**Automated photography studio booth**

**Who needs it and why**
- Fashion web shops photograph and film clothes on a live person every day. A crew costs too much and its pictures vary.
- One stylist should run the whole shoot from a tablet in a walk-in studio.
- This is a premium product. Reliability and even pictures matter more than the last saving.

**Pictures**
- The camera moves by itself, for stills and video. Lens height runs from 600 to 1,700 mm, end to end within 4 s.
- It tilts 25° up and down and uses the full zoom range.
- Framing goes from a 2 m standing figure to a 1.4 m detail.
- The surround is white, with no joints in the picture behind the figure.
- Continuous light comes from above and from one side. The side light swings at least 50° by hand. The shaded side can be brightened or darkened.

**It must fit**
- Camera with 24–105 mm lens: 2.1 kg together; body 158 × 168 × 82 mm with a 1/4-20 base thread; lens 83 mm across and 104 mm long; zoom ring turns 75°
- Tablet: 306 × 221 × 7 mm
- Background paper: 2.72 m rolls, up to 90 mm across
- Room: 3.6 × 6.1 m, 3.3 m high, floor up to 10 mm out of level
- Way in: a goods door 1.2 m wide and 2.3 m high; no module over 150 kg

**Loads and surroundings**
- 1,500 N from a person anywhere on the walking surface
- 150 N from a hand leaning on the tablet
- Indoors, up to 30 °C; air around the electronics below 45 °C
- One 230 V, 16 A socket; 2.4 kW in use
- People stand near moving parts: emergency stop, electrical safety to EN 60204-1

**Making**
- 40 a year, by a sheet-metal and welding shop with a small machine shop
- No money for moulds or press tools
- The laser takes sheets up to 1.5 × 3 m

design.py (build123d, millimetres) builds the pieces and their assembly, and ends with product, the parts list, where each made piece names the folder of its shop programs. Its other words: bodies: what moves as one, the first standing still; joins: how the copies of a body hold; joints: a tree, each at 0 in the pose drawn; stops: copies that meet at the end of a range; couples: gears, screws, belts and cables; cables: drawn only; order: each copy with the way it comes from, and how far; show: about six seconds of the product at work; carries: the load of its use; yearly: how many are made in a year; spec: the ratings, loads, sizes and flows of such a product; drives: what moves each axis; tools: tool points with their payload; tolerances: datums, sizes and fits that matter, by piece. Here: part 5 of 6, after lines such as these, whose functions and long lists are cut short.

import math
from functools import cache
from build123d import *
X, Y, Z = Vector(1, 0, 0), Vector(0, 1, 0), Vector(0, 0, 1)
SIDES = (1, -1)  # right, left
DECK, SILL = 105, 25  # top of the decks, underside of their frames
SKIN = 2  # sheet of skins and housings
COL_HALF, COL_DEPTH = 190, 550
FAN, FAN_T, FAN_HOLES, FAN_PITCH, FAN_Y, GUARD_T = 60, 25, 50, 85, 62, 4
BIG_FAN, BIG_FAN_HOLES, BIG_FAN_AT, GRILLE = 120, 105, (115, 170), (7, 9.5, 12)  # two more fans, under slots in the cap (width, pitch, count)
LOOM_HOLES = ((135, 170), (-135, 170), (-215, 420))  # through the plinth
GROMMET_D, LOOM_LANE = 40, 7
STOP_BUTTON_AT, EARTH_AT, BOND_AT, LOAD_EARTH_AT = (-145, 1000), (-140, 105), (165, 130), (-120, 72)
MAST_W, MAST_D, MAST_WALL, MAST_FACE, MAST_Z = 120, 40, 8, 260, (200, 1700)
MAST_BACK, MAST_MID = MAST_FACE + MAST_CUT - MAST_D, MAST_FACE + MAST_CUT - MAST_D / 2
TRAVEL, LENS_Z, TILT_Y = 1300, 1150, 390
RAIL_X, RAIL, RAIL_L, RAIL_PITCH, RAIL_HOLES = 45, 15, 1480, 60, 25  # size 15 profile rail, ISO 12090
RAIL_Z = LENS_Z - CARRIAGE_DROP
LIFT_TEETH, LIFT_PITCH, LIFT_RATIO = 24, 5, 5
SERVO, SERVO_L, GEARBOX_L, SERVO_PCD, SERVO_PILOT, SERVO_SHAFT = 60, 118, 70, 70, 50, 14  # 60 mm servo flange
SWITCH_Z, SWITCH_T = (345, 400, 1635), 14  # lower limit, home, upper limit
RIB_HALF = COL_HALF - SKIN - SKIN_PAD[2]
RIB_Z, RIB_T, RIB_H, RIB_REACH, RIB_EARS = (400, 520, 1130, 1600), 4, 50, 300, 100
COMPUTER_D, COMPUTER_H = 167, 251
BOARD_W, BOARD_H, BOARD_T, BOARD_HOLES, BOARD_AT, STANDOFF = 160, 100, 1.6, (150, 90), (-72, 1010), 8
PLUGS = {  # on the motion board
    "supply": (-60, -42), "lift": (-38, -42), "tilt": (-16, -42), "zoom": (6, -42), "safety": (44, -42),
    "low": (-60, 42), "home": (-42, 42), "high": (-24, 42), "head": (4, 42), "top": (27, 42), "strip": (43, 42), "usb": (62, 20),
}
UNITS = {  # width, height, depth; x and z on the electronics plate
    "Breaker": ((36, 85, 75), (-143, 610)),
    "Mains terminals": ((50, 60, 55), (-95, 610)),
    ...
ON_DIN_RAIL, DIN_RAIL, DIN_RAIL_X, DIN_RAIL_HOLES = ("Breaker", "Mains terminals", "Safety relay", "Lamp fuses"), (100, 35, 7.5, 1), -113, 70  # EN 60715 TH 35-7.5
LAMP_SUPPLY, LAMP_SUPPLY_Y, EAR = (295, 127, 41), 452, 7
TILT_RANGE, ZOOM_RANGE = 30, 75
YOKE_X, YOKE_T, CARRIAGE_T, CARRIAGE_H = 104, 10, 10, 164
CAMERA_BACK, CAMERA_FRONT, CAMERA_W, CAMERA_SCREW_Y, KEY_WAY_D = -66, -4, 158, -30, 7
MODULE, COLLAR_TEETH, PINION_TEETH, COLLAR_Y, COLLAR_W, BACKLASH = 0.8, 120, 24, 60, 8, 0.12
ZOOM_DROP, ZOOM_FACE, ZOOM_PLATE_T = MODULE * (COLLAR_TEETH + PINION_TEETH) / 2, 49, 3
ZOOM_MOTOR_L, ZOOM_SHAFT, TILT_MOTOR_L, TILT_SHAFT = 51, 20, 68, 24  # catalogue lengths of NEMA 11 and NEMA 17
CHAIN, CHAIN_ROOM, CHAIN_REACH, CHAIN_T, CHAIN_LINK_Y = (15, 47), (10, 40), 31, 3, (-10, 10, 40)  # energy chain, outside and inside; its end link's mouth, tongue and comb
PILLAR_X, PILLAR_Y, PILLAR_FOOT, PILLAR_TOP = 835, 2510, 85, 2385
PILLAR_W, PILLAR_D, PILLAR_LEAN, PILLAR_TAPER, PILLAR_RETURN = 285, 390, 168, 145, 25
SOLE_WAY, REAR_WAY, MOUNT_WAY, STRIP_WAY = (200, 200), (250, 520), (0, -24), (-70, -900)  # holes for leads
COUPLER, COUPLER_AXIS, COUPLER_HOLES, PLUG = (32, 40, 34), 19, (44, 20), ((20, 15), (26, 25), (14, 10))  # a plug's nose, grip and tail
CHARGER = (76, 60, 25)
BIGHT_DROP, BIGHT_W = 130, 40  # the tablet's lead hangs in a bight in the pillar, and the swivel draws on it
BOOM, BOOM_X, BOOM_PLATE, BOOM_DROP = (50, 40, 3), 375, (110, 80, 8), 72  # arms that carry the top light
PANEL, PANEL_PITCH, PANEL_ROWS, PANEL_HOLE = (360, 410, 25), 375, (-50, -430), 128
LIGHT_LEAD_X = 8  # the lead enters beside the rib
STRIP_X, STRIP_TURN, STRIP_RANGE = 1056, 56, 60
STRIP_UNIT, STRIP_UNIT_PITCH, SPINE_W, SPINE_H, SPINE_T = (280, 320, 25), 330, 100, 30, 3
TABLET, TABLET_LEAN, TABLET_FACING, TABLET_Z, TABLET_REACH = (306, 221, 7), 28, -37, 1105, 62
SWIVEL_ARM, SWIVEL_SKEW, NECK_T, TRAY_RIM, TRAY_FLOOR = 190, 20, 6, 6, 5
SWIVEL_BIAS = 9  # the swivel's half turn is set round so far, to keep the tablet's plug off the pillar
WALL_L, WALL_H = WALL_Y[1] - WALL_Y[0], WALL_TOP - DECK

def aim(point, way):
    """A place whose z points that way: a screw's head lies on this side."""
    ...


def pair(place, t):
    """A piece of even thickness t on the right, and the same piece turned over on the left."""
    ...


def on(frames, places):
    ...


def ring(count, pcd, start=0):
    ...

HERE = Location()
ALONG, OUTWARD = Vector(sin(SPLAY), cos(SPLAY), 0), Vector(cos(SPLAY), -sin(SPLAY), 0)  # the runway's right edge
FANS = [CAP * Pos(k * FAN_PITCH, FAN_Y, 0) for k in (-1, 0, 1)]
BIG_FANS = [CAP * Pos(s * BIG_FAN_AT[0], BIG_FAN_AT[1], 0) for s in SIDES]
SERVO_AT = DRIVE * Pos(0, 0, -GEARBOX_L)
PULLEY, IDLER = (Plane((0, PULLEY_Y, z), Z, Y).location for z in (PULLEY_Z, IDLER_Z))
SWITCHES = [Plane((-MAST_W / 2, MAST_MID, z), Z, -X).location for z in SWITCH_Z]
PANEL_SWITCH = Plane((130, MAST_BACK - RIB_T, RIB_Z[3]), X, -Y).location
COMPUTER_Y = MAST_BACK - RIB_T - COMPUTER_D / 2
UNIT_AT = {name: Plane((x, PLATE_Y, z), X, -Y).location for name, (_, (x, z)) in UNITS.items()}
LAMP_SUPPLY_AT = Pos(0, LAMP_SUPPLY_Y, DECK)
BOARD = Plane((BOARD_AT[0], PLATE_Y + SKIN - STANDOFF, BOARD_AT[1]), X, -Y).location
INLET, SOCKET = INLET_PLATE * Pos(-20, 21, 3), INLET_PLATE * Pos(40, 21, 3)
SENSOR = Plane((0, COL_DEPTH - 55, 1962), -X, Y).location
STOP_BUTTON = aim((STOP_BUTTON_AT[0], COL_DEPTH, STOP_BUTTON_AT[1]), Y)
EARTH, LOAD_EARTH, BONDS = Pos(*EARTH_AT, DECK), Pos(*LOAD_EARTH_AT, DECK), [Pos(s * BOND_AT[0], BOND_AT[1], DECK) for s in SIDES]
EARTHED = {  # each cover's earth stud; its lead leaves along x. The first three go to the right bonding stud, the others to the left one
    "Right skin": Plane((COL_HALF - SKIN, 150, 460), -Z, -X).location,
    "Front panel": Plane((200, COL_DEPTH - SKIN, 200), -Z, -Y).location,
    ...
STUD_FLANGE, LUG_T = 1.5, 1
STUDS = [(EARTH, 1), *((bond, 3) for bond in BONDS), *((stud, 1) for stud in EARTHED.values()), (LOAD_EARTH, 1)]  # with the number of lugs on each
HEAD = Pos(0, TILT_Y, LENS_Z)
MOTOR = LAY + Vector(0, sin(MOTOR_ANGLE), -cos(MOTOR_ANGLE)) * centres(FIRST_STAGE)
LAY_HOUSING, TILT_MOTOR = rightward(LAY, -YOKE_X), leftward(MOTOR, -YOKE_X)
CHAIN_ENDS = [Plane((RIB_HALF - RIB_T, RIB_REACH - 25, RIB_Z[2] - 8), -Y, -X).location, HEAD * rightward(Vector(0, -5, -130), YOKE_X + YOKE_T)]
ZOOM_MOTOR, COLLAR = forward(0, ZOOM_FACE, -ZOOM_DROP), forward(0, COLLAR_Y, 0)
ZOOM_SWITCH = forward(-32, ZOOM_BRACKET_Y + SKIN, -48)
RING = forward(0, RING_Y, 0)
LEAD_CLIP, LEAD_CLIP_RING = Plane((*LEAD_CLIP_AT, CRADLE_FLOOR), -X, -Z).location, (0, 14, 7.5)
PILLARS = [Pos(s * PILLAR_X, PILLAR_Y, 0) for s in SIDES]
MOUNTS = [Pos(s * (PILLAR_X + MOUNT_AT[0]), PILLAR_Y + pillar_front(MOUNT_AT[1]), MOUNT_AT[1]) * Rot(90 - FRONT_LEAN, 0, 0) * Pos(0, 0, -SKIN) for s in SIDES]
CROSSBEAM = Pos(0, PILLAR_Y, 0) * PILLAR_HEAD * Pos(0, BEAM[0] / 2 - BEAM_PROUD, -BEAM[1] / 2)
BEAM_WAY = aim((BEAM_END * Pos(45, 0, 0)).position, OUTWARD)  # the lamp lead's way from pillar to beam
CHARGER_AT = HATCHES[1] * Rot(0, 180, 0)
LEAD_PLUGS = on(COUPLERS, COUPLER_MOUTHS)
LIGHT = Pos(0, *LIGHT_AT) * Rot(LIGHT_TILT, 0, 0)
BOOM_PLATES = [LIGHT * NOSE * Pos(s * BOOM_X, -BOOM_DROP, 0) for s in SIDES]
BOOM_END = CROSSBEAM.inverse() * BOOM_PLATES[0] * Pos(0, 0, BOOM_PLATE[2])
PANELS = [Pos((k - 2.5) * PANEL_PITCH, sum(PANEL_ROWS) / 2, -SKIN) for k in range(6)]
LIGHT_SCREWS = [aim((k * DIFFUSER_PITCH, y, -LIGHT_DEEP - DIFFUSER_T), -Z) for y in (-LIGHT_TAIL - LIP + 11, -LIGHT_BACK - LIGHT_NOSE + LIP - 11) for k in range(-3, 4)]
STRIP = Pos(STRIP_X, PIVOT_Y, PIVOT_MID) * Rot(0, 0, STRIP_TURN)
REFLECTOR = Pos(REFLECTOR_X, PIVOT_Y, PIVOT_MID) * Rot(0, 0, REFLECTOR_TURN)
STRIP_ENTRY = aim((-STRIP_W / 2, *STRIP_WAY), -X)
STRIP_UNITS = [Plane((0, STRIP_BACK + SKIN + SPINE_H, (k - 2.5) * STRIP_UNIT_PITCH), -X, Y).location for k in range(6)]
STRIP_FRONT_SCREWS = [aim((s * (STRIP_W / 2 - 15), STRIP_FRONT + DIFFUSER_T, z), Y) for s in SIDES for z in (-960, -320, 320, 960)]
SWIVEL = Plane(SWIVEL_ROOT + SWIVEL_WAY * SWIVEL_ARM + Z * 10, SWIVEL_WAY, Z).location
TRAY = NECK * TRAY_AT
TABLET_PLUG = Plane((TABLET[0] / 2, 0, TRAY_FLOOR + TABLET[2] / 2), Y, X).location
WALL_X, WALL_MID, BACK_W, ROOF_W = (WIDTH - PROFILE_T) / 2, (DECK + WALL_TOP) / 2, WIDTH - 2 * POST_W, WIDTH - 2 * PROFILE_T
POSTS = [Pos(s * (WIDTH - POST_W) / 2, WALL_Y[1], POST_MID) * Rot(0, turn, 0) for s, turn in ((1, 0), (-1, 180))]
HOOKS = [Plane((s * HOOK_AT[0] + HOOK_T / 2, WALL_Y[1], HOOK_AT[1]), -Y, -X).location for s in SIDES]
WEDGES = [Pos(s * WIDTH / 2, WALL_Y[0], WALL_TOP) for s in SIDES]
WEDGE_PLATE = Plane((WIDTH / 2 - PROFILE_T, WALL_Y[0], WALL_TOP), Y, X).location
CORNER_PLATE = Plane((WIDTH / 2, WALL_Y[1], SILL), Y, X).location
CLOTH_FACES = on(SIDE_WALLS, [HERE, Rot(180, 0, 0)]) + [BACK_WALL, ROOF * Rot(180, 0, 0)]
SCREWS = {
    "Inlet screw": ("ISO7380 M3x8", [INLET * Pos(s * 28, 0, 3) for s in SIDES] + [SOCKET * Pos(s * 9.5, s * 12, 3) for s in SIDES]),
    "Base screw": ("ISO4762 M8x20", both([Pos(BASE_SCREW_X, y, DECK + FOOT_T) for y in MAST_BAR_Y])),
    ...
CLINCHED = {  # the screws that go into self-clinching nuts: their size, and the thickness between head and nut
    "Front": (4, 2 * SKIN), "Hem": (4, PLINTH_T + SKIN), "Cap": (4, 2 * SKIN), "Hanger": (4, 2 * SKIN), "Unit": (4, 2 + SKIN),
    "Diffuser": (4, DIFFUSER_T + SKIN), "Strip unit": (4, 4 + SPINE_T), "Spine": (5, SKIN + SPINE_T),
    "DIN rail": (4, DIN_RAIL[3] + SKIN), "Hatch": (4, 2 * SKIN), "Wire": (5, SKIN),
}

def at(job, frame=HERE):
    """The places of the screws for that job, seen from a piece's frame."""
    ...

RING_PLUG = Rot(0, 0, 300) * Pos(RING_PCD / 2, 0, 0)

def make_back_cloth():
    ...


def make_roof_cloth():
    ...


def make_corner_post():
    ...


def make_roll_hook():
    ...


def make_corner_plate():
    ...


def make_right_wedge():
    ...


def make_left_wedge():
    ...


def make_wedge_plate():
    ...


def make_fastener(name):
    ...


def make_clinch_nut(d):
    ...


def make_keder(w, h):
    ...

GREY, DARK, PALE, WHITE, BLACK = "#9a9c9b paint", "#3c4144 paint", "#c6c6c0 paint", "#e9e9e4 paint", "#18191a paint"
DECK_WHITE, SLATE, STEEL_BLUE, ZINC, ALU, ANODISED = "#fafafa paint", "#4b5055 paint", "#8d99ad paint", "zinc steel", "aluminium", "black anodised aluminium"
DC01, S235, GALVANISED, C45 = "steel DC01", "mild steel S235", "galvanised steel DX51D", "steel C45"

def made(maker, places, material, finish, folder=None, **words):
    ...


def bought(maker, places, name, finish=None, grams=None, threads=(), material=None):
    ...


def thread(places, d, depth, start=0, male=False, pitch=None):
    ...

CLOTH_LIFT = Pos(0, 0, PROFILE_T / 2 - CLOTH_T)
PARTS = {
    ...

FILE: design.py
    "Back cloth": bought(make_back_cloth, [CLOTH_FACES[4] * CLOTH_LIFT], "seamless stretch polyester cloth 2796 x 2681, from a 3.2 m roll", "white fabric", 1900, material="fabric"),
    "Roof cloth": bought(make_roof_cloth, [CLOTH_FACES[5] * CLOTH_LIFT], "seamless stretch polyester cloth 1179 x 3122, from a 3.2 m roll", "white fabric", 950, material="fabric"),
    "Side keder": bought(lambda: make_keder(WALL_L, WALL_H), CLOTH_FACES[:4], "silicone keder strip 3 x 9, 7.7 m", "white rubber", material="silicone"),
    "Back keder": bought(lambda: make_keder(BACK_W, WALL_H), CLOTH_FACES[4:5], "silicone keder strip 3 x 9, 11 m", "white rubber", material="silicone"),
    "Roof keder": bought(lambda: make_keder(WALL_L, ROOF_W), CLOTH_FACES[5:], "silicone keder strip 3 x 9, 8.6 m", "white rubber", material="silicone"),
    "Corner post": made(make_corner_post, POSTS, DC01, "#d8d8d4 paint"),
    "Roll hook": made(make_roll_hook, HOOKS, S235, "#d8d8d4 paint"),
    "Corner plate": made(make_corner_plate, pair(CORNER_PLATE, 3), S235, WHITE),
    "Right wedge": made(make_right_wedge, WEDGES[:1], DC01, WHITE),
    "Left wedge": made(make_left_wedge, WEDGES[1:], DC01, WHITE),
    "Wedge plate": made(make_wedge_plate, pair(WEDGE_PLATE, SKIN), DC01, WHITE),
}
SCREW_FINISH = {"Deck screw": DECK_WHITE, "Panel screw": WHITE, "Wire screw": WHITE, **dict.fromkeys(("Roof screw", "Corner screw", "Cover screw", "Spine screw", "Front screw", "Fan screw", "Fork screw", "Bezel screw", "Root screw", "Swing stop", "Drain screw"), "blackened steel")}
PARTS |= {job: bought(lambda size=size: make_fastener(size), places, size, SCREW_FINISH.get(job)) for job, (size, places) in SCREWS.items()}
PARTS["Deck screw"][2].update(bought="countersunk tapping screw ISO 7050 ST4.2x25", grams=2, threads=thread([HERE], 4.2, 22, 3, True, -1.4))
PARTS |= {f"{job} clinch nut": bought(lambda d=d: make_clinch_nut(d), on(at(f"{job} screw"), [aim((0, 0, -grip), -Z)]), f"CLINCH M{d}") for job, (d, grip) in CLINCHED.items()}


def copies(name):
    maker, places, _ = PARTS[name]
    piece = maker()
    return [place * piece for place in places]


if __name__ == "__main__":
    assembly = Compound(children=[
        *copies("Plinth"),  # Plinth
        *copies("Mast bar"),  # Mast bar
        *copies("Foot sleeve"),  # Foot sleeve
        *copies("Inlet plate"),  # Inlet plate
        *copies("Inlet box"),  # Inlet box
        *copies("Corner guard"),  # Corner guard
        *copies("Right skin"),  # Right skin
        *copies("Left skin"),  # Left skin
        *copies("Panel ledge"),  # Panel ledge
        *copies("Front panel"),  # Front panel
        *copies("Service panel"),  # Service panel
        *copies("Cap"),  # Cap
        *copies("Sensor hanger"),  # Sensor hanger
        *copies("Rib"),  # Rib
        *copies("Skin pad"),  # Skin pad
        *copies("Earth stud"),  # Earth stud
        *copies("Earth lug"),  # Earth lug
        *copies("Window"),  # Window
        *copies("Fan"),  # Fan
        *copies("Big fan"),  # Big fan
        *copies("Air filter"),  # Air filter
        *copies("Fan guard"),  # Fan guard
        *copies("Depth sensor"),  # Depth sensor
        *copies("Stop button"),  # Stop button
        *copies("Button nut"),  # Button nut
        *copies("Mains inlet"),  # Mains inlet
        *copies("Network socket"),  # Network socket
        *copies("Loom grommet"),  # Loom grommet
        *copies("Mast"),  # Mast
        *copies("Mast cap"),  # Mast cap
        *copies("Mast dowel"),  # Mast dowel
        *copies("Right mast foot"),  # Right mast foot
        *copies("Left mast foot"),  # Left mast foot
        *copies("Motor plate"),  # Motor plate
        *copies("Tensioner"),  # Tensioner
        *copies("Idler"),  # Idler
        *copies("Idler axle"),  # Idler axle
        *copies("Stop block"),  # Stop block
        *copies("Buffer"),  # Buffer
        *copies("Rail"),  # Rail
        *copies("Runner block"),  # Runner block
        *copies("Lift motor"),  # Lift motor
        *copies("Lift rotor"),  # Lift rotor
        *copies("Gearbox"),  # Gearbox
        *copies("Gearbox input"),  # Gearbox input
        *copies("Gearbox output"),  # Gearbox output
        *copies("Lift pulley"),  # Lift pulley
        *copies("Pulley washer"),  # Pulley washer
        *copies("Lift belt"),  # Lift belt
        *copies("Small bearing outer"),  # Small bearing outer
        *copies("Small bearing inner"),  # Small bearing inner
        *copies("Idler clip"),  # Idler clip
        *copies("Limit switch"),  # Limit switch
        *copies("Panel switch"),  # Panel switch
        *copies("Computer shelf"),  # Computer shelf
        *copies("Computer strap"),  # Computer strap
        *copies("Computer"),  # Computer
        *copies("Electronics plate"),  # Electronics plate
        *copies("Standoff"),  # Standoff
        *copies("Motion board"),  # Motion board
        *copies("DIN rail"),  # DIN rail
        *copies("Breaker"),  # Breaker
        *copies("Mains terminals"),  # Mains terminals
        *copies("Safety relay"),  # Safety relay
        *copies("Lamp fuses"),  # Lamp fuses
        *copies("Lift supply"),  # Lift supply
        *copies("Logic supply"),  # Logic supply
        *copies("Lift drive"),  # Lift drive
        *copies("Tilt drive"),  # Tilt drive
        *copies("Zoom drive"),  # Zoom drive
        *copies("Router"),  # Router
        *copies("USB hub"),  # USB hub
        *copies("Lamp supply"),  # Lamp supply
        *copies("Chain bracket"),  # Chain bracket
        *copies("Chain end"),  # Chain end
        *copies("Carriage plate"),  # Carriage plate
        *copies("Belt clamp"),  # Belt clamp
        *copies("Belt jaw"),  # Belt jaw
        *copies("Switch flag"),  # Switch flag
        *copies("Left yoke arm"),  # Left yoke arm
        *copies("Right yoke arm"),  # Right yoke arm
        *copies("Yoke dowel"),  # Yoke dowel
        *copies("Tilt bearing outer"),  # Tilt bearing outer
        *copies("Tilt bearing inner"),  # Tilt bearing inner
        *copies("Lay housing"),  # Lay housing
        *copies("Housing washer"),  # Housing washer
        *copies("Lay shaft"),  # Lay shaft
        *copies("Tilt motor"),  # Tilt motor
        *copies("Tilt rotor"),  # Tilt rotor
        *copies("Tilt motor pulley"),  # Tilt motor pulley
        *copies("Lay wheel"),  # Lay wheel
        *copies("Lay pulley"),  # Lay pulley
        *copies("Tilt wheel"),  # Tilt wheel
        *copies("First belt"),  # First belt
        *copies("Second belt"),  # Second belt
        *copies("Tilt encoder"),  # Tilt encoder
        *copies("Tilt stop"),  # Tilt stop
        *copies("Cradle"),  # Cradle
        *copies("Drive trunnion"),  # Drive trunnion
        *copies("Encoder trunnion"),  # Encoder trunnion
        *copies("Encoder magnet"),  # Encoder magnet
        *copies("Camera"),  # Camera
        *copies("Lens"),  # Lens
        *copies("Zoom ring"),  # Zoom ring
        *copies("Camera screw"),  # Camera screw
        *copies("Camera fence"),  # Camera fence
        *copies("Lead clip"),  # Lead clip
        *copies("Zoom bracket"),  # Zoom bracket
        *copies("Zoom plate"),  # Zoom plate
        *copies("Zoom motor"),  # Zoom motor
        *copies("Zoom rotor"),  # Zoom rotor
        *copies("Zoom pinion"),  # Zoom pinion
        *copies("Zoom collar"),  # Zoom collar
        *copies("Zoom switch"),  # Zoom switch
        *copies("Ring carrier"),  # Ring carrier
        *copies("Ring board"),  # Ring board
        *copies("Ring diffuser"),  # Ring diffuser
        *copies("Column foot"),  # Column foot
        *copies("Levelling foot"),  # Levelling foot
        *copies("Weld nut"),  # Weld nut
        *copies("Plinth nut"),  # Plinth nut
        *copies("Crush sleeve"),  # Crush sleeve
        *copies("Right runway rail"),  # Right runway rail
        *copies("Left runway rail"),  # Left runway rail
        *copies("Cross tube A"),  # Cross tube A
        *copies("Cross tube B"),  # Cross tube B
        *copies("Cross tube C"),  # Cross tube C
        *copies("Cross tube D"),  # Cross tube D
        *copies("Cross tube E"),  # Cross tube E
        *copies("Runway end"),  # Runway end
        *copies("Front deck"),  # Front deck
        *copies("Rear deck"),  # Rear deck
        *copies("Floor beam"),  # Floor beam
        *copies("Joist"),  # Joist
        *copies("Stage board"),  # Stage board
        *copies("Edge cover"),  # Edge cover
        *copies("Base rail"),  # Base rail
        *copies("Thread sleeve"),  # Thread sleeve
        *copies("Base cap"),  # Base cap
        *copies("Right front skin"),  # Right front skin
        *copies("Left front skin"),  # Left front skin
        *copies("Right rear skin"),  # Right rear skin
        *copies("Left rear skin"),  # Left rear skin
        *copies("Sole"),  # Sole
        *copies("Plinth band"),  # Plinth band
        *copies("Link plate"),  # Link plate
        *copies("Pillar core"),  # Pillar core
        *copies("Head plate"),  # Head plate
        *copies("Nut plate"),  # Nut plate
        *copies("Mount plate"),  # Mount plate
        *copies("Blanking plate"),  # Blanking plate
        *copies("Hatch"),  # Hatch
        *copies("Lead coupler"),  # Lead coupler
        *copies("Lead plug"),  # Lead plug
        *copies("Tablet charger"),  # Tablet charger
        *copies("Lead grommet"),  # Lead grommet
        *copies("Blind grommet"),  # Blind grommet
        *copies("Sole grommet"),  # Sole grommet
        *copies("Mount bush"),  # Mount bush
        *copies("Beam bush"),  # Beam bush
        *copies("Crossbeam"),  # Crossbeam
        *copies("Beam top"),  # Beam top
        *copies("Beam lid"),  # Beam lid
        *copies("Beam pad"),  # Beam pad
        *copies("Beam end"),  # Beam end
        *copies("Tongue"),  # Tongue
        *copies("Boom doubler"),  # Boom doubler
        *copies("Boom"),  # Boom
        *copies("Boom plate"),  # Boom plate
        *copies("Boom bush"),  # Boom bush
        *copies("Light bush"),  # Light bush
        *copies("Light housing"),  # Light housing
        *copies("Light end"),  # Light end
        *copies("Light nut plate"),  # Light nut plate
        *copies("Light rib"),  # Light rib
        *copies("LED panel"),  # LED panel
        *copies("Light diffuser"),  # Light diffuser
        *copies("Strip housing"),  # Strip housing
        *copies("Strip end"),  # Strip end
        *copies("Strip spine"),  # Strip spine
        *copies("LED unit"),  # LED unit
        *copies("Strip diffuser"),  # Strip diffuser
        *copies("Lamp arm"),  # Lamp arm
        *copies("Reflector arm"),  # Reflector arm
        *copies("Root plate"),  # Root plate
        *copies("Reflector fork"),  # Reflector fork
        *copies("Reflector core"),  # Reflector core
        *copies("White face"),  # White face
        *copies("Black face"),  # Black face
        *copies("Swivel pad"),  # Swivel pad
        *copies("Swivel arm"),  # Swivel arm
        *copies("Tablet neck"),  # Tablet neck
        *copies("Tablet tray"),  # Tablet tray
        *copies("Tablet bezel"),  # Tablet bezel
        *copies("Tablet"),  # Tablet
        *copies("Tablet plug"),  # Tablet plug
        *copies("Swivel spindle"),  # Swivel spindle
        *copies("Swivel bush"),  # Swivel bush
        *copies("Spindle washer"),  # Spindle washer
        *copies("Pivot bush"),  # Pivot bush
        *copies("Friction washer"),  # Friction washer
        *copies("Disc spring"),  # Disc spring
        *copies("Pivot screw"),  # Pivot screw
        *copies("Wall rail"),  # Wall rail
        *copies("Roof rail"),  # Roof rail
        *copies("Front post"),  # Front post
        *copies("Wall stile"),  # Wall stile
        *copies("Back rail"),  # Back rail
        *copies("Roof beam"),  # Roof beam
        *copies("Corner key"),  # Corner key
        *copies("Side cloth"),  # Side cloth
        *copies("Back cloth"),  # Back cloth
        *copies("Roof cloth"),  # Roof cloth
        *copies("Side keder"),  # Side keder
        *copies("Back keder"),  # Back keder
        *copies("Roof keder"),  # Roof keder
        *copies("Corner post"),  # Corner post
        *copies("Roll hook"),  # Roll hook
        *copies("Corner plate"),  # Corner plate
        *copies("Right wedge"),  # Right wedge
        *copies("Left wedge"),  # Left wedge
        *copies("Wedge plate"),  # Wedge plate
        *copies("Inlet screw"),  # Inlet screw
        *copies("Base screw"),  # Base screw
        *copies("Mast screw"),  # Mast screw
        *copies("Mast cap screw"),  # Mast cap screw
        *copies("Rail screw"),  # Rail screw
        *copies("Stop screw"),  # Stop screw
        *copies("Switch screw"),  # Switch screw
        *copies("Tensioner screw"),  # Tensioner screw
        *copies("Jack screw"),  # Jack screw
        *copies("Jack nut"),  # Jack nut
        *copies("Axle nut"),  # Axle nut
        *copies("Gearbox screw"),  # Gearbox screw
        *copies("Servo screw"),  # Servo screw
        *copies("Hub screw"),  # Hub screw
        *copies("Pulley screw"),  # Pulley screw
        *copies("Rib screw"),  # Rib screw
        *copies("Shelf screw"),  # Shelf screw
        *copies("Strap screw"),  # Strap screw
        *copies("Plate screw"),  # Plate screw
        *copies("Unit screw"),  # Unit screw
        *copies("DIN rail screw"),  # DIN rail screw
        *copies("Lift supply screw"),  # Lift supply screw
        *copies("Logic supply screw"),  # Logic supply screw
        *copies("Supply screw"),  # Supply screw
        *copies("Filter screw"),  # Filter screw
        *copies("Board screw"),  # Board screw
        *copies("Interlock screw"),  # Interlock screw
        *copies("Chain screw"),  # Chain screw
        *copies("Chain link screw"),  # Chain link screw
        *copies("Skin screw"),  # Skin screw
        *copies("Earth nut"),  # Earth nut
        *copies("Front screw"),  # Front screw
        *copies("Hem screw"),  # Hem screw
        *copies("Cap screw"),  # Cap screw
        *copies("Fan screw"),  # Fan screw
        *copies("Fan nut"),  # Fan nut
        *copies("Hanger screw"),  # Hanger screw
        *copies("Sensor screw"),  # Sensor screw
        *copies("Block screw"),  # Block screw
        *copies("Clamp screw"),  # Clamp screw
        *copies("Jaw screw"),  # Jaw screw
        *copies("Flag screw"),  # Flag screw
        *copies("Yoke screw"),  # Yoke screw
        *copies("Trunnion screw"),  # Trunnion screw
        *copies("Housing screw"),  # Housing screw
        *copies("Stepper screw"),  # Stepper screw
        *copies("Small set screw"),  # Small set screw
        *copies("Set screw"),  # Set screw
        *copies("Encoder screw"),  # Encoder screw
        *copies("Fence screw"),  # Fence screw
        *copies("Clip screw"),  # Clip screw
        *copies("Zoom bracket screw"),  # Zoom bracket screw
        *copies("Zoom plate screw"),  # Zoom plate screw
        *copies("Zoom motor screw"),  # Zoom motor screw
        *copies("Zoom switch screw"),  # Zoom switch screw
        *copies("Zoom switch nut"),  # Zoom switch nut
        *copies("Pinion screw"),  # Pinion screw
        *copies("Collar screw"),  # Collar screw
        *copies("Collar nut"),  # Collar nut
        *copies("Ring board screw"),  # Ring board screw
        *copies("Carrier screw"),  # Carrier screw
        *copies("Plinth bolt"),  # Plinth bolt
        *copies("Floor bolt"),  # Floor bolt
        *copies("Floor nut"),  # Floor nut
        *copies("Pillar bolt"),  # Pillar bolt
        *copies("Deck screw"),  # Deck screw
        *copies("Cover screw"),  # Cover screw
        *copies("Beam screw"),  # Beam screw
        *copies("Lid screw"),  # Lid screw
        *copies("Drain screw"),  # Drain screw
        *copies("Hatch screw"),  # Hatch screw
        *copies("Coupler screw"),  # Coupler screw
        *copies("Charger screw"),  # Charger screw
        *copies("Boom screw"),  # Boom screw
        *copies("Panel screw"),  # Panel screw
        *copies("Wire screw"),  # Wire screw
        *copies("Diffuser screw"),  # Diffuser screw
        *copies("Spine screw"),  # Spine screw
        *copies("Strip unit screw"),  # Strip unit screw
        *copies("Root screw"),  # Root screw
        *copies("Fork screw"),  # Fork screw
        *copies("Pad screw"),  # Pad screw
        *copies("Neck screw"),  # Neck screw
        *copies("Bezel screw"),  # Bezel screw
        *copies("Spindle screw"),  # Spindle screw
        *copies("Spindle nut"),  # Spindle nut
        *copies("Key screw"),  # Key screw
        *copies("Wall screw"),  # Wall screw
        *copies("Roof screw"),  # Roof screw
        *copies("Corner screw"),  # Corner screw
        *copies("Swing stop"),  # Swing stop
        *copies("Front clinch nut"),  # Front clinch nut
        *copies("Hem clinch nut"),  # Hem clinch nut
        *copies("Cap clinch nut"),  # Cap clinch nut
        *copies("Hanger clinch nut"),  # Hanger clinch nut
        *copies("Unit clinch nut"),  # Unit clinch nut
        *copies("Diffuser clinch nut"),  # Diffuser clinch nut
        *copies("Strip unit clinch nut"),  # Strip unit clinch nut
        *copies("Spine clinch nut"),  # Spine clinch nut
        *copies("DIN rail clinch nut"),  # DIN rail clinch nut
        *copies("Hatch clinch nut"),  # Hatch clinch nut
        *copies("Wire clinch nut"),  # Wire clinch nut
    ])

# ================================================================ wiring
def lead(d, *route, finish="black rubber"):
    """A lead along those corners, each rounded; a body's name holds for the corners after it."""
    body, corners = "frame", []
    for item in route:
        if isinstance(item, str):
            body = item
        else:
            corners.append((body, Vector(item)))
    through = []
    for k, ((first, a), (second, b)) in enumerate(zip(corners, corners[1:])):
        way, ease = (b - a).normalized(), min(3.5 * d, 0.45 * (b - a).length)
        through += [[first, a + way * (ease if k else 0), way], [second, b - way * (ease if k + 2 < len(corners) else 0), way]]
    return {"d": d, "finish": finish, "through": through}


def lamp_link(body, first, second, outlet, inlet, way):
    """From one lamp's outlet to the next one's inlet: a quarter circle, a straight run, a quarter circle."""
    a, b, out = point(first, *outlet), point(second, *inlet), point(first, *way) - first.position
    along = (b - a).normalized()
    through = [(a, out), (a + (out + along) * LINK_BEND, along), (b + (out - along) * LINK_BEND, along), (b, -out)]
    return {"d": LINK_D, "finish": "black rubber", "through": [[body, *place] for place in through]}


def point(frame, *local):
    return (frame * Pos(*local)).position


def terminal(name, x=0):
    (_, h, d), _ = UNITS[name]
    return point(UNIT_AT[name], x, 6 - h / 2, 0.6 * d)


def plug(name, x=0):
    return point(BOARD, PLUGS[name][0] + x, PLUGS[name][1], BOARD_T)


def leave(end, y):
    """From a terminal straight back to the layer y in which its lead runs."""
    return [end, Vector(end.X, y, end.Z)]


def patch(d, a, b, y, **words):
    return lead(d, *leave(a, y), *leave(b, y)[::-1], **words)


GREEN = "#7ab648 plastic"
LINK_D, LINK_BEND = 7, 22  # the leads from lamp to lamp
DEEP, NEAR, CROSSING = 118, 166, RIB_Z[2] + 75  # layers behind the deep and the flat units; height at which leads cross the plate's top
CHAIN_FIXED, CHAIN_MOVING = (point(end, 0, CHAIN_LINK_Y[0], CHAIN_REACH) for end in CHAIN_ENDS)
CHAIN_LOW = 300
CHAIN_LEADS, CHAIN_LANE = 8, 4.8  # they lie side by side in it


def chain_loop(a, b):
    return [["frame", Vector(a.X, a.Y, CHAIN_LOW), -Z], ["frame", Vector(a.X, (a.Y + b.Y) / 2, CHAIN_LOW - (b.Y - a.Y) / 2), Y], ["frame", Vector(b.X, b.Y, CHAIN_LOW), Z]]


def lane(k):
    return (k - (CHAIN_LEADS - 1) / 2) * CHAIN_LANE


def to_head(k, d, source, *route):
    """Over the plate, down the energy chain, and up past the comb on the carriage."""
    a, b = CHAIN_FIXED + X * lane(k), CHAIN_MOVING + X * lane(k)
    start = lead(d, *leave(source, NEAR + 2 * k), (a.X, NEAR + 2 * k, CROSSING - 60), (a.X, NEAR + 2 * k, CROSSING), (a.X, a.Y, CROSSING), a)
    return start | {"through": start["through"] + chain_loop(a, b) + lead(d, "carriage", b, b + Z * 75, *route)["through"]}


def in_head(*points):
    return [point(HEAD, *p) for p in points]


def beside_yoke(k, z):
    """From the comb forward, and down in front of the right yoke arm."""
    return in_head(*((CHAIN_MOVING.X + lane(k), 50, height) for height in (-65, z)))


def to_tilt_motor(k, d, x):
    return to_head(k, d, terminal("Tilt drive", x), *beside_yoke(k, MOTOR.Z - 50), *in_head((10, MOTOR.Y, MOTOR.Z - 50), (10, MOTOR.Y + lane(k) - lane(6.5), MOTOR.Z), (TILT_MOTOR_L - YOKE_X, MOTOR.Y + lane(k) - lane(6.5), MOTOR.Z)))


def to_cradle(k, d, source, *route):
    """From the comb it hangs in a loop 380 long to the clip under the cradle, which the tilt moves by 52 at most."""
    clip = point(LEAD_CLIP, *LEAD_CLIP_RING) + Vector(0, *ring(5, 6.8)[k - 1])
    return to_head(k, d, source, *beside_yoke(k, -215), *in_head((78, 50, -215)), "cradle", *in_head((78, clip.Y, -125), (78, clip.Y, clip.Z), (20, clip.Y, clip.Z)), *route)


def over_plate(x, z, end):
    """Along the mast's side to the plate's top edge, and down behind it to that end."""
    return [(x, MAST_MID - 4, z), (x, MAST_MID - 4, CROSSING), (x, NEAR + 8, CROSSING), (x, NEAR + 8, CROSSING - 60), *leave(end, NEAR + 8)[::-1]]


def under_floor(hole, side, shift, d):
    """Down through the plinth, along the floor under the runway, and up through a pillar's sole."""
    x, y = side * (PILLAR_X + SOLE_WAY[0]), PILLAR_Y + SOLE_WAY[1] + shift
    return [(*hole, DECK + 70), (*hole, d / 2), (hole[0], COL_DEPTH + 200, d / 2), (hole[0] + side * 300, y, d / 2), (x, y, d / 2), (x, y, 180)]


def lamp_terminal(x):
    return point(LAMP_SUPPLY_AT, x, 12 - LAMP_SUPPLY[1] / 2, 0.8 * LAMP_SUPPLY[2])


def to_lamp_supply(d, source, x, z, end, **words):
    """Down behind the plate, under its edge at that height, and along the plinth."""
    return lead(d, *leave(source, DEEP + 8), (x, DEEP + 8, z), (x, MAST_FACE - 10, z), (x, MAST_FACE - 10, 138), (end, 340, 138), lamp_terminal(end), **words)


def plug_tail(n):
    """The tail of a plug, and a point in line with it."""
    return [point(LEAD_PLUGS[n], 0, 0, PLUG[1][1] + PLUG[2][1] + z) for z in (0, 50)]


def lamp_feed(k, x):
    """From a fuse to the plug that enters a coupler behind the right pillar's hatch."""
    hole = (LAMP_HOLE[0] + SIDES[k] * LOOM_LANE, LAMP_HOLE[1])
    return lead(10, *leave(terminal("Lamp fuses", x), DEEP), (x - 140, DEEP, 500), (x - 140, DEEP, 300), (x - 140, hole[1] - 60, 260), *under_floor(hole, 1, SIDES[k] * 6, 10), *plug_tail(2 * k)[::-1])


def bond(name, *route):
    """From the lug on a cover's stud to its own lug on a bonding stud of the plinth."""
    k, stud = list(EARTHED).index(name), EARTHED[name]
    side, z = SIDES[k // 3], 2 + k % 3 * LUG_T
    end = [point(BONDS[k // 3], side * 4 * (k % 3) * (y > 6), y, h) for y, h in ((22, 50), (22, z), (6, z))]
    return lead(3.5, point(stud, 6, 0, 2), point(stud, 24, 0, 2), point(stud, 45, 0, 16), *route, *end, finish=GREEN)


def from_motor(d, z, end, x):
    socket = point(SERVO_AT, z, -SERVO / 2 - 7, 6 - SERVO_L)
    return lead(d, socket, socket - Y * 32, (x, socket.Y - 32, socket.Z), (x, DEEP, RIB_Z[1]), (x, DEEP, RIB_Z[1] + 250), *leave(end, 128)[::-1])


LEFT_HOLE, RIGHT_HOLE, LAMP_HOLE = LOOM_HOLES[1], LOOM_HOLES[0], LOOM_HOLES[2]
INLET_BACK, SOCKET_BACK = point(INLET, 0, 0, -48), point(SOCKET, 0, 0, -28)
TOP_LIGHT_WAY, BOOM_WAY = BEAM_WAY.position, point(CROSSBEAM, BOOM_X, 0, BOOM_END.position.Z)
CHARGER_IN, CHARGER_OUT = ([point(CHARGER_AT, x, 6 - CHARGER[1] / 2, z) for z in (0.6 * CHARGER[2], 70)] for x in (-20, 20))
BIGHT = [CHARGER_OUT[1] - Z * BIGHT_DROP + X * x for x in (0, BIGHT_W)]
CABLES = [
    # mains, and its earth
    lead(9, INLET_BACK, (INLET_BACK.X, LEFT_HOLE[1], INLET_BACK.Z), (LEFT_HOLE[0] + LOOM_LANE, LEFT_HOLE[1], INLET_BACK.Z), (LEFT_HOLE[0] + LOOM_LANE, LEFT_HOLE[1], 400), (-150, DEEP, 490), *leave(terminal("Breaker", -7), DEEP)[::-1]),
    lead(3.5, INLET_BACK + Z * 10, (INLET_BACK.X, LEFT_HOLE[1] - 20, 58), (LEFT_HOLE[0] - LOOM_LANE, LEFT_HOLE[1], 62), (LEFT_HOLE[0] - LOOM_LANE, LEFT_HOLE[1], 135), (EARTH_AT[0], EARTH_AT[1] + 22, 135),
         point(EARTH, 0, 22, 2), point(EARTH, 0, 6, 2), finish=GREEN),
    bond("Right skin"), bond("Left skin"), bond("Front panel", (185, MAST_FACE, 160)), bond("Service panel", (-172, 110, 230)), bond("Electronics plate", (-165, 152, 440)),
    bond("Cap", *((RIB_HALF + 4, RIB_REACH - 20, z) for z in (1900, 340)), (175, 152, 220)),
    lead(3.5, point(LOAD_EARTH, 0, 6, 2), point(LOAD_EARTH, 0, 22, 2), point(LOAD_EARTH, 0, 22, 300), *leave(terminal("Mains terminals", 8), DEEP)[::-1], finish=GREEN),
    patch(7, terminal("Breaker", 8), terminal("Mains terminals", -19), DEEP),
    *(patch(6, terminal("Mains terminals", x), terminal(name, u), DEEP + 14) for name, x, u in (("Lift supply", 2, -95), ("Logic supply", -3, -68))),
    *(patch(3, terminal("Mains terminals", x), terminal(name, u), DEEP + 22, finish=GREEN) for name, x, u in (("Lift supply", 20, -85), ("Logic supply", 16, -58))),
    to_lamp_supply(8, terminal("Mains terminals", -13), -150, 460, -120), to_lamp_supply(3.5, terminal("Mains terminals", 12), -141, 460, -105, finish=GREEN),
    lead(7, *leave(terminal("Mains terminals", -8), DEEP - 10), (-125, DEEP - 10, 400), (-125, COMPUTER_Y, 300), (-COMPUTER_D / 2, COMPUTER_Y, 300)),  # three cores: L, N and PE
    # supplies
    patch(5, terminal("Lift supply", -60), terminal("Lift drive", -30), DEEP + 6), patch(4, terminal("Logic supply", -48), terminal("Lift drive", -22), DEEP + 12),
    patch(4, terminal("Logic supply", -40), terminal("Safety relay", 11), DEEP + 8), patch(4, terminal("Safety relay", 6), terminal("Tilt drive", -26), DEEP + 4),
    patch(4, terminal("Safety relay", 1), terminal("Zoom drive", -26), DEEP - 2), patch(4, terminal("Logic supply", -20), plug("supply"), NEAR),
    patch(4, terminal("Logic supply", 30), terminal("Router", -35), NEAR), patch(4, terminal("Logic supply", 60), terminal("USB hub", 40), NEAR - 5),
    # lift: power, encoder and brake; the drive's brake output and its two STO inputs go to the safety relay
    from_motor(7, -7, terminal("Lift drive", 28), -112), from_motor(5, 1, terminal("Lift drive", 16), -104), from_motor(4, 8, terminal("Safety relay", 18), -96),
    patch(4, terminal("Lift drive", 8), terminal("Safety relay", 15), DEEP + 2), patch(5, terminal("Lift drive", -12), terminal("Safety relay", -17), DEEP + 6),
    *(lead(3, point(switch, 0, -4, SWITCH_T), *over_plate(x, switch.position.Z, plug(name))) for switch, name, x in zip(SWITCHES, ("low", "home", "high"), (-122, -114, -100))),
    # signals
    *(patch(4, plug(name), terminal(f"{name.title()} drive", x), NEAR - 6) for name, x in (("lift", 0), ("tilt", -8), ("zoom", -8))),
    lead(3, *leave(plug("safety"), NEAR - 12), *leave(terminal("Safety relay", -3), DEEP - 6)[::-1]), patch(4, plug("usb"), terminal("USB hub", -40), NEAR),
    lead(4, point(STOP_BUTTON, 0, 0, -47), point(STOP_BUTTON, 0, 0, -75), (-177, COL_DEPTH - 75, STOP_BUTTON_AT[1]), (-177, NEAR, STOP_BUTTON_AT[1]), (-152, DEEP + 8, 850), *leave(terminal("Safety relay", -12), DEEP)[::-1]),
    lead(3, point(PANEL_SWITCH, 0, -8, 4), point(PANEL_SWITCH, 0, -200, 4), (100, NEAR - 6, CROSSING - 30), (-60, DEEP + 8, 850), *leave(terminal("Safety relay", -7), DEEP - 10)[::-1]),
    # fans
    *(lead(3, point(a, FAN / 2, 0, -15), point(b, -FAN / 2, 0, -15)) for a, b in zip(FANS, FANS[1:])),
    *(lead(3, point(a, 0, FAN / 2, -15), point(b, 0, -BIG_FAN / 2, -15)) for a, b in zip(FANS[::-2], BIG_FANS)),
    lead(3, point(FANS[0], -FAN / 2, 0, -15), point(FANS[0], -FAN, 0, -15), (-145, MAST_FACE + 10, 1900), *over_plate(-135, 1750, terminal("Logic supply", 0))),
    # data
    lead(4, point(SENSOR, -45, 0, 12), point(SENSOR, -120, 0, 12), (120, MAST_FACE + 20, SENSOR.position.Z), *over_plate(120, 1750, terminal("USB hub", -24))),
    lead(4, *leave(terminal("USB hub", -8), NEAR - 12), (125, DEEP + 10, 500), (125, COMPUTER_Y, 340), (COMPUTER_D / 2, COMPUTER_Y, 340)),
    lead(5, *leave(terminal("Router", -10), NEAR - 20), (115, DEEP, 500), (115, COMPUTER_Y, 300), (COMPUTER_D / 2, COMPUTER_Y, 300)),
    lead(5, SOCKET_BACK, (SOCKET_BACK.X, RIGHT_HOLE[1], SOCKET_BACK.Z), *((RIGHT_HOLE[0] - LOOM_LANE, RIGHT_HOLE[1], z) for z in (SOCKET_BACK.Z, 480)), *leave(terminal("Router", 25), NEAR - 14)[::-1]),
    # tablet: 24 V to its charger, and its own lead from there
    lead(5, *leave(terminal("Logic supply", 70), NEAR - 18), (RIGHT_HOLE[0] + LOOM_LANE, RIGHT_HOLE[1] - 10, 480), *under_floor((RIGHT_HOLE[0] + LOOM_LANE, RIGHT_HOLE[1]), -1, 0, 5), *CHARGER_IN[::-1]),
    lead(3, *CHARGER_OUT, *BIGHT, point(MOUNTS[1], *MOUNT_WAY, -60), point(MOUNTS[1], *MOUNT_WAY, 40), point(SWIVEL, -70, 0, -55), "tablet", point(TRAY, 70, -50, -50),
         *(point(TRAY * TABLET_PLUG, 0, y, z) for y, z in ((-18, 0), (-18, 34), (0, 34), (0, 24))), finish="white rubber"),
    # the energy chain, and what runs in it: tilt encoder; zoom motor; the camera's data and its supply; status ring; zoom switch; the tilt motor's phases and its encoder
    {"d": CHAIN[0], "finish": "black plastic", "through": [["frame", CHAIN_FIXED, -Z], *chain_loop(CHAIN_FIXED, CHAIN_MOVING), ["carriage", CHAIN_MOVING, Z]]},
    to_head(0, 3.5, plug("head", -8), *in_head((YOKE_X + YOKE_T + 10, 0, -40), (YOKE_X + YOKE_T + 10, 0, -14))),
    to_cradle(1, 4, terminal("Zoom drive", 20), *in_head((-80, 80, -94), (-80, 80, -ZOOM_DROP), (-60, 25, -ZOOM_DROP), (-14, 25, -ZOOM_DROP))),
    *(to_cradle(k, d, terminal("USB hub", u), *in_head((x, -36, -115), (x, -36, -CAMERA_W / 2))) for k, d, u, x in ((2, 4.5, 10, -15), (3, 3.5, 26, 30))),
    to_cradle(4, 3, plug("head"), *in_head((-74, 82, -94), (-74, 74, 27)), point(HEAD * RING * RING_PLUG, 0, 0, -11), point(HEAD * RING * RING_PLUG, 0, 0, 6)),
    to_cradle(5, 3, plug("head", 8), *in_head((-84, 72, -94), (-84, 72, -48)), point(HEAD * ZOOM_SWITCH, 0, -28, 1.5), point(HEAD * ZOOM_SWITCH, 0, -4, 1.5)),
    to_tilt_motor(6, 5, 20), to_tilt_motor(7, 4, 8),
    # lamps: 48 V and a DMX line for each meet at the fuses' terminals, and go on in one lead
    to_lamp_supply(12, terminal("Lamp fuses", 0), -128, 330, -80),
    *(patch(4, plug(name), terminal("Lamp fuses", x), DEEP + 18) for name, x in (("strip", -21), ("top", 21))),
    lamp_feed(0, -12), lamp_feed(1, 12),
    lead(10, *plug_tail(1), point(PILLARS[0], REAR_WAY[0], PILLAR_D - 70, REAR_WAY[1]), point(PILLARS[0], REAR_WAY[0], PILLAR_D + 40, REAR_WAY[1]),
         point(PILLARS[0], 190, PILLAR_D + 40, 230), "strip light", point(STRIP * STRIP_ENTRY, 0, 0, 60), point(STRIP, -STRIP_UNIT[0] / 2 + 10, *STRIP_WAY), point(STRIP * STRIP_UNITS[0], 125, -20, STRIP_UNIT[2])),
    lead(10, *plug_tail(3), point(PILLARS[0], 210, 260, 800), point(PILLARS[0], 150, 250, 2000), TOP_LIGHT_WAY + OUTWARD * 70, TOP_LIGHT_WAY - OUTWARD * 100, *plug_tail(4)[::-1]),
    lead(10, *plug_tail(5), BOOM_WAY + X * 60, BOOM_WAY, point(BOOM_PLATES[0], LIGHT_LEAD_X, 0, 24), point(BOOM_PLATES[0], LIGHT_LEAD_X, 0, -40), point(LIGHT, BOOM_X + 70, PANEL_ROWS[1] - 15, -15)),
    *(lamp_link("strip light", STRIP * a, STRIP * b, (-140, 110, 12), (-140, -110, 12), -X) for a, b in zip(STRIP_UNITS, STRIP_UNITS[1:])),
    *(lamp_link("frame", LIGHT * a, LIGHT * b, (130, 205, -18), (-130, 205, -18), Y) for a, b in zip(PANELS, PANELS[1:])),
]


def names(*kinds):
    """All copies of each kind; of a (kind, number, ...) only those."""
    picks = [(kind, *range(1, len(PARTS[kind][1]) + 1)) if isinstance(kind, str) else kind for kind in kinds]
    return [f"{kind}-{n}" for kind, *numbers in picks for n in numbers]


def span(kind, first, count):
    return kind, *range(first, first + count)


def place_of(copy):
    kind, n = copy.rsplit("-", 1)
    return PARTS[kind][1][int(n) - 1]


def listed(value):
    """Vectors and tuples as plain lists."""
    if isinstance(value, dict):
        return {key: listed(item) for key, item in value.items()}
    if isinstance(value, (Vector, list, tuple)):
        return [listed(item) for item in value]
    return round(value, 4) if isinstance(value, float) else value


# ================================================================ what moves as one
PIVOT_STACK = ("Friction washer", "Disc spring", "Pivot screw")
TOP_SCREWS, FRONT_SCREWS = (1, len(LIGHT_SCREWS)), (1 + len(LIGHT_SCREWS), len(STRIP_FRONT_SCREWS))  # of the diffusers: first and count
BODIES = {
    "frame": names("Plinth"),
    "carriage": names("Carriage plate", "Runner block", "Block screw", "Belt clamp", "Clamp screw", "Belt jaw", "Jaw screw", "Switch flag", "Flag screw",
                      "Left yoke arm", "Right yoke arm", "Yoke dowel", "Yoke screw", "Tilt bearing outer", "Lay housing", "Housing washer", "Housing screw",
                      ("Small bearing outer", 3, 4), "Tilt motor", "Stepper screw", "First belt", "Second belt", "Tilt encoder", "Encoder screw",
                      "Tilt stop", ("Chain bracket", 2), ("Chain screw", 3, 4), ("Chain end", 2), ("Chain link screw", 3, 4)),
    "cradle": names("Cradle", "Drive trunnion", "Encoder trunnion", "Trunnion screw", "Tilt bearing inner", "Encoder magnet", "Tilt wheel", ("Set screw", 3),
                    "Camera", "Lens", "Camera screw", "Camera fence", "Fence screw", "Lead clip", "Clip screw",
                    "Zoom bracket", "Zoom bracket screw", "Zoom plate", "Zoom plate screw", "Zoom motor", "Zoom motor screw", "Zoom switch",
                    "Zoom switch screw", "Zoom switch nut", "Ring carrier", "Carrier screw", "Ring board", "Ring board screw", "Ring diffuser"),
    "zoom ring": names("Zoom ring", "Zoom collar", "Collar screw", "Collar nut"),
    "zoom rotor": names("Zoom rotor", "Zoom pinion", "Pinion screw"),
    "lay shaft": names("Lay shaft", "Lay wheel", "Lay pulley", ("Small bearing inner", 3, 4), ("Set screw", 1, 2)),
    "tilt rotor": names("Tilt rotor", "Tilt motor pulley", "Small set screw"),
    "lift pulley": names("Gearbox output", "Lift pulley", "Pulley washer", "Pulley screw"),
    "lift rotor": names("Lift rotor", "Gearbox input", "Hub screw"),
    "idler": names("Idler", ("Small bearing outer", 1, 2)),
    "strip light": names("Strip housing", "Strip end", "Strip spine", "Spine screw", "LED unit", "Strip unit screw", "Strip diffuser", span("Diffuser screw", *FRONT_SCREWS),
                         span("Diffuser clinch nut", *FRONT_SCREWS), "Spine clinch nut", "Strip unit clinch nut", ("Lead grommet", 2), span("Swing stop", 1, 4),
                         *((kind, 1, 2) for kind in PIVOT_STACK)),
    "reflector": names("Reflector core", "White face", "Black face", "Reflector fork", "Fork screw", *((kind, 3, 4) for kind in PIVOT_STACK)),
    "tablet": names("Tablet neck", "Tablet tray", "Neck screw", "Tablet", "Tablet plug", "Tablet bezel", "Bezel screw", ("Swing stop", 5, 6),
                    "Swivel spindle", "Spindle screw", ("Friction washer", 5), ("Disc spring", 5), "Spindle washer", "Spindle nut"),
}


def hinge(name, base, moves, place, axis, ends=None, **words):
    return {"name": name, "type": "hinge", "on": base, "moves": moves, "at": place.position, "axis": axis, **({"range": ends} if ends else {}), **words}


SWIVEL_ENDS = tuple(SWIVEL_SKEW - 90 - TABLET_FACING - SWIVEL_BIAS + s * 90 for s in (-1, 1))
JOINTS = [
    {"name": "height", "type": "slide", "on": "frame", "moves": "carriage", "at": (0, MAST_FACE + RAIL, RAIL_Z), "axis": Z, "range": (-TRAVEL / 2, TRAVEL / 2)},
    hinge("tilt", "carriage", "cradle", HEAD, X, (-TILT_RANGE, TILT_RANGE)),
    hinge("zoom", "cradle", "zoom ring", HEAD * COLLAR, Y, (0, ZOOM_RANGE)),
    hinge("lift pulley", "frame", "lift pulley", PULLEY, -Y),
    hinge("lift rotor", "frame", "lift rotor", SERVO_AT, -Y),
    hinge("idler", "frame", "idler", IDLER, -Y),
    hinge("lay shaft", "carriage", "lay shaft", HEAD * LAY_HOUSING, X),
    hinge("tilt rotor", "carriage", "tilt rotor", HEAD * TILT_MOTOR, X),
    hinge("zoom rotor", "cradle", "zoom rotor", HEAD * ZOOM_MOTOR, Y),
    hinge("strip light", "frame", "strip light", STRIP, Z, (-STRIP_RANGE / 2, STRIP_RANGE / 2), holds_by=["Friction washer-1", "Lamp arm-1"]),
    hinge("tablet", "frame", "tablet", SWIVEL, Z, SWIVEL_ENDS, holds_by=["Friction washer-5", "Swivel bush-2"]),
    hinge("reflector", "frame", "reflector", REFLECTOR, Z, holds_by=["Friction washer-3", "Reflector arm-1"]),
]
# The limit switches stop the carriage 17 short of the buffers. The padded pin stops the cradle 3 degrees past each end, and the lens stops its own ring.
END_STOPS = [{"joint": "height", "at": -s * TRAVEL / 2, "between": ["Belt clamp-1", f"Buffer-{n}"]} for n, s in enumerate(SIDES, 1)]
END_STOPS += [{"joint": joint["name"], "at": end, "between": [f"Swing stop-{n + k}", arm]} for joint, n, arm in zip(JOINTS[-3:], (1, 5), ("Lamp arm-1", "Swivel arm-1")) for k, end in enumerate(joint["range"])]
COUPLES = [
    # The clamp is no second wheel: it grips one run of the belt, 120 mm to a turn of the pulley
    {"follows": "lift pulley", "drive": "height", "ratio": 360 / (LIFT_TEETH * LIFT_PITCH), "between": ["Lift pulley-1", "Belt clamp-1"], "belt": "Lift belt-1"},
    {"follows": "idler", "drive": "lift pulley", "between": ["Idler-1", "Lift pulley-1"], "belt": "Lift belt-1"},
    {"follows": "lift rotor", "drive": "lift pulley", "ratio": LIFT_RATIO, "between": ["Gearbox input-1", "Gearbox output-1"], "unit": True},
    {"follows": "lay shaft", "drive": "tilt", "between": ["Lay pulley-1", "Tilt wheel-1"], "belt": "Second belt-1"},
    {"follows": "tilt rotor", "drive": "lay shaft", "between": ["Tilt motor pulley-1", "Lay wheel-1"], "belt": "First belt-1"},
    {"follows": "zoom rotor", "drive": "zoom", "ratio": -COLLAR_TEETH / PINION_TEETH, "between": ["Zoom pinion-1", "Zoom collar-1"]},
]
DRIVES = [
    {"joint": "height", "by": names("Lift motor", "Lift rotor"), "rated": 150, "peak": 450, "speed": 400, "brake": True},  # 0.64 N m x 5 on 19.1 mm
    {"joint": "tilt", "by": names("Tilt motor", "Tilt rotor"), "rated": 3, "peak": 5.5, "speed": 30},  # 0.4 N m x 16
    {"joint": "zoom", "by": names("Zoom motor", "Zoom rotor"), "rated": 0.4, "peak": 0.54, "speed": 35},  # 0.12 N m x 5
]


# ================================================================ joins
def join(how, first, *others):
    """The first copies to each of the others: in pairs if they are as many, else each to each."""
    a, joins = names(first), []
    for b in map(names, others):
        joins += [[p, q, how] for p, q in (zip(a, b) if len(a) == len(b) else ((p, q) for p in a for q in b))]
    return joins


CROSS_TUBES = [f"Cross tube {letter}" for letter in "ABCDE"]
HANDS, PLINTH_STUDS = ((1, "Right"), (2, "Left")), ("Earth stud", 1, 2, 3, len(STUDS))
JOINS = [
    *join("weld", "Plinth", span("Foot sleeve", 1, 4), "Mast bar", "Inlet plate", "Inlet box", "Corner guard", PLINTH_STUDS, "Plinth nut"),
    *join("weld", "Inlet plate", "Inlet box"),
    *(seam for n, name in enumerate(EARTHED, 4) for seam in join("weld", name, ("Earth stud", n))),
    *join("weld", ("Crush sleeve", 1, 7), "Cross tube A"),
    *join("weld", ("Crush sleeve", 2, 8), "Cross tube E"),
    *join("weld", "Floor beam", span("Crush sleeve", 3, 4), span("Crush sleeve", 9, 4)),
    *join("weld", ("Floor beam", 1, 2), span("Joist", 1, 7)),
    *join("weld", ("Floor beam", 3, 4), span("Joist", 8, 7)),
    *join("weld", ("Floor beam", 1), span("Weld nut", 7, 4)),
    *join("weld", ("Joist", 1, 3, 5, 7), span("Weld nut", 11, 4)),
    *join("weld", ("Floor beam", 3, 3, 4, 4), span("Weld nut", 15, 4)),
    *join("weld", "Base rail", ("Joist", 14, 8)),
    *join("weld", ("Base rail", 1, 1, 2, 2), span("Weld nut", 19, 4), "Base cap"),
    *join("weld", ("Base rail", 1, 1, 1, 2, 2, 2), "Thread sleeve"),
    *join("weld", "Motor plate", "Right mast foot", "Left mast foot"),
    *join("weld", "Crossbeam", "Beam top", "Beam end", "Boom doubler", "Beam pad"),
    *join("weld", "Beam end", "Beam top", "Tongue"),
    *join("weld", "Boom", "Boom doubler", "Boom plate"),
    *join("weld", "Light housing", "Light end", "Light nut plate", "Light rib"),
    *join("weld", "Light rib", "Light nut plate"),
    *join("weld", "Strip housing", "Strip end"),
    *join("weld", "Lamp arm", ("Root plate", 1, 2)),
    *join("weld", "Reflector arm", ("Root plate", 3, 4)),
    *join("weld", "Swivel arm", "Swivel pad"),
    *join("weld", "Corner post", "Corner plate", "Roll hook"),
    *join("glue", "Window", "Front panel"),
    *join("glue", "Blanking plate", ("Mount plate", 1)),
    *join("glue", "Encoder magnet", "Encoder trunnion"),
    *join("glue", "Ring diffuser", "Ring carrier"),
    *join("glue", "Reflector core", "White face", "Black face"),
    # bearings: a light press, with retaining compound
    *join("press", "Idler", ("Small bearing outer", 1, 2)),
    *join("press", "Idler axle", ("Small bearing inner", 1, 2)),
    *join("press", "Lay housing", ("Small bearing outer", 3, 4)),
    *join("press", "Lay shaft", ("Small bearing inner", 3, 4)),
    *join("press", ("Tilt bearing outer", 1), "Left yoke arm"),
    *join("press", ("Tilt bearing outer", 2), "Right yoke arm"),
    *join("press", ("Tilt bearing inner", 1), "Drive trunnion"),
    *join("press", ("Tilt bearing inner", 2), "Encoder trunnion"),
    *join("press", "Carriage plate", "Yoke dowel"),
    *join("press", "Mast", "Mast dowel"),
    *join("press", "Electronics plate", "Standoff", "Unit clinch nut", "DIN rail clinch nut"),
    *(catch for k, name in enumerate(ON_DIN_RAIL) for catch in join("snap", name, ("DIN rail", k // 2 + 1))),
    *join("press", "Service panel", "Hem clinch nut", ("Cap clinch nut", 1, 3)),
    *join("press", "Front panel", ("Cap clinch nut", 2, 4)),
    *join("press", "Sensor hanger", "Hanger clinch nut"),
    *join("press", "Light housing", span("Diffuser clinch nut", *TOP_SCREWS), "Wire clinch nut"),
    *join("press", "Strip housing", span("Diffuser clinch nut", *FRONT_SCREWS)),
    *join("press", "Strip spine", "Spine clinch nut", "Strip unit clinch nut"),
    *join("press", ("Pivot bush", 1, 2), "Lamp arm"),
    *join("press", ("Pivot bush", 3, 4), "Reflector arm"),
    *join("press", "Swivel bush", "Swivel arm"),
    *join("snap", "Side keder", ("Wall rail", 1, 1, 3, 3)),
    *join("snap", "Back keder", ("Back rail", 1)),
    *join("snap", "Roof keder", ("Roof rail", 1)),
    *join("sew", "Side keder", "Side cloth"),
    *join("sew", "Back keder", "Back cloth"),
    *join("sew", "Roof keder", "Roof cloth"),
    *join("clamp", "Zoom collar", "Zoom ring"),
    *join("clamp", "Gearbox input", "Lift rotor"),
    *join("rests", "Computer", "Computer shelf"),  # it is also strapped to a rib
    *join("press", "Swivel pad", "Mount bush"),
    *join("press", ("Beam end", 1), ("Beam bush", 1)),
    *join("press", "Right rear skin", ("Beam bush", 2)),
    *join("press", ("Boom doubler", 1), "Boom bush"),
    *join("press", ("Light nut plate", 1), "Light bush"),
    *join("snap", "Plinth", "Loom grommet"),
    *join("snap", "Right rear skin", ("Lead grommet", 1)),
    *join("snap", "Left rear skin", "Blind grommet"),
    *join("snap", "Strip housing", ("Lead grommet", 2)),
]
for n, hand in HANDS:
    front, rear = f"{hand} front skin", f"{hand} rear skin"
    JOINS += [
        *join("weld", f"{hand} skin", span("Skin pad", 4 * n - 3, 4), ("Panel ledge", n)),
        *join("weld", f"{hand} runway rail", "Runway end", *CROSS_TUBES, span("Weld nut", 3 * n - 2, 3), span("Crush sleeve", 11 + 2 * n, 2)),
        *join("weld", ("Sole", n), front, rear, ("Plinth band", n), ("Link plate", n), ("Pillar core", n), span("Foot sleeve", 2 * n + 3, 2)),
        *join("weld", ("Head plate", n), front, rear, ("Pillar core", n)),
        *join("weld", front, rear, ("Mount plate", n)),
        *join("weld", rear, span("Nut plate", 2 * n - 1, 2)),
        *join("weld", f"{hand} wedge", ("Wedge plate", n)),
        *join("press", f"{hand} skin", span("Front clinch nut", 5 * n - 4, 5)),
        *join("press", rear, span("Hatch clinch nut", 4 * n - 3, 4)),
        *join("snap", ("Sole", n), ("Sole grommet", n)),
    ]


# ================================================================ order of assembly
def put(way, travel, *kinds, **words):
    return [{"put": names(*kinds), "from": way, "travel": travel, **words}]


def lead_in(moves, *kinds):
    return [{"put": names(*kinds), "path": moves}]


def start(*kinds):
    return [{"put": names(*kinds)}]


def drive(*kinds, way=1, travel=None):
    """Screws, nuts, pins and plates, each along its own z; those that come the same way go in one step."""
    steps = {}
    for copy in names(*kinds):
        size = SCREWS.get(copy.rsplit("-", 1)[0], ("",))[0]
        reach = travel or (float(size.split("x")[1]) + 1 if "x" in size else 12)
        steps.setdefault((*listed(place_of(copy).z_axis.direction * way), reach), []).append(copy)
    return [{"put": batch, "from": key[:3], "travel": key[3]} for key, batch in steps.items()]


def group(name, way, travel, *steps):
    """Built aside, then brought in as one; a list of moves may stand for the way."""
    return [{"group": name, "steps": sum(steps, [])}, {"put": [f"@{name}"], **({"path": way} if isinstance(way, list) else {"from": way, "travel": travel})}]


def wound(kind):
    return [{"put": names(kind), "in_place": "wound"}]


def bearing(way, travel, kind, n):
    return put(way, travel, (f"{kind} outer", n), (f"{kind} inner", n))


def normal(frame):
    return frame.z_axis.direction


def earthing(name):
    """A cover's stud is welded on before it is coated, and masked; its lug and nut follow."""
    n = 4 + list(EARTHED).index(name)
    return drive(("Earth stud", n)) + drive(("Earth lug", n + 4), travel=14) + drive(("Earth nut", n))


def coupler_steps(n):
    return [start(("Lead coupler", n)), drive(("Lead plug", 2 * n - 1, 2 * n), travel=20)]


def chain_steps(n):
    return drive(("Chain bracket", n)) + drive(("Chain screw", 2 * n - 1, 2 * n)) + drive(("Chain end", n), travel=60) + drive(("Chain link screw", 2 * n - 1, 2 * n))


HEAD_STEPS = [
    start("Carriage plate"), drive("Yoke dowel"), put(-Y, 10, "Belt clamp", "Switch flag"), drive("Clamp screw", "Flag screw"),
    group("left yoke", -X, 20,
          start("Left yoke arm"), bearing(X, 12, "Tilt bearing", 1),
          group("lay unit", X, 50, start("Lay housing"),
                group("lay spindle", -X, 30, start("Lay shaft"), bearing(X, 10, "Small bearing", 4), bearing(-X, 55, "Small bearing", 3))),
          drive("Housing washer", travel=25), drive("Housing screw", travel=25), put(X, 30, "Tilt motor", "Tilt rotor"), drive("Stepper screw"),
          put(-X, 40, "Lay wheel", "Tilt motor pulley"), drive("Small set screw", ("Set screw", 1), travel=12), wound("First belt"),
          put(-X, 25, "Lay pulley"), drive(("Set screw", 2), travel=12)),
    drive(span("Yoke screw", 4, 3)),
    group("cradle", X, 60,
          start("Cradle"), drive("Drive trunnion", "Encoder trunnion"), drive("Trunnion screw", "Encoder magnet"), put(-X, 10, "Camera fence"), drive("Fence screw", "Lead clip"), drive("Clip screw"),
          group("zoom drive", Z, 120, start("Zoom bracket"), drive("Zoom switch"), drive("Zoom switch screw"), drive("Zoom switch nut"),
                group("zoom motor", -Y, 30, start("Zoom plate"), put(-Y, 30, "Zoom motor", "Zoom rotor"), drive("Zoom motor screw")), drive("Zoom plate screw")),
          drive("Zoom bracket screw"), put(Y, 25, "Zoom pinion"), drive("Pinion screw"),
          group("camera", Z, 180, start("Camera", "Lens", "Zoom ring"), put(Y, 50, "Zoom collar"), drive("Collar nut"), drive("Collar screw")),
          drive("Camera screw"),
          group("ring light", Y, 25, start("Ring carrier"), drive("Ring board", travel=20), drive("Ring board screw", travel=24), drive("Ring diffuser")), drive("Carrier screw")),
    group("right yoke", X, 25, start("Right yoke arm"), bearing(-X, 12, "Tilt bearing", 2), drive("Tilt stop", "Tilt encoder"), drive("Encoder screw"), chain_steps(2)),
    drive(span("Yoke screw", 1, 3)), put(-X, 30, "Tilt wheel"), drive(("Set screw", 3), travel=14), wound("Second belt"),
]
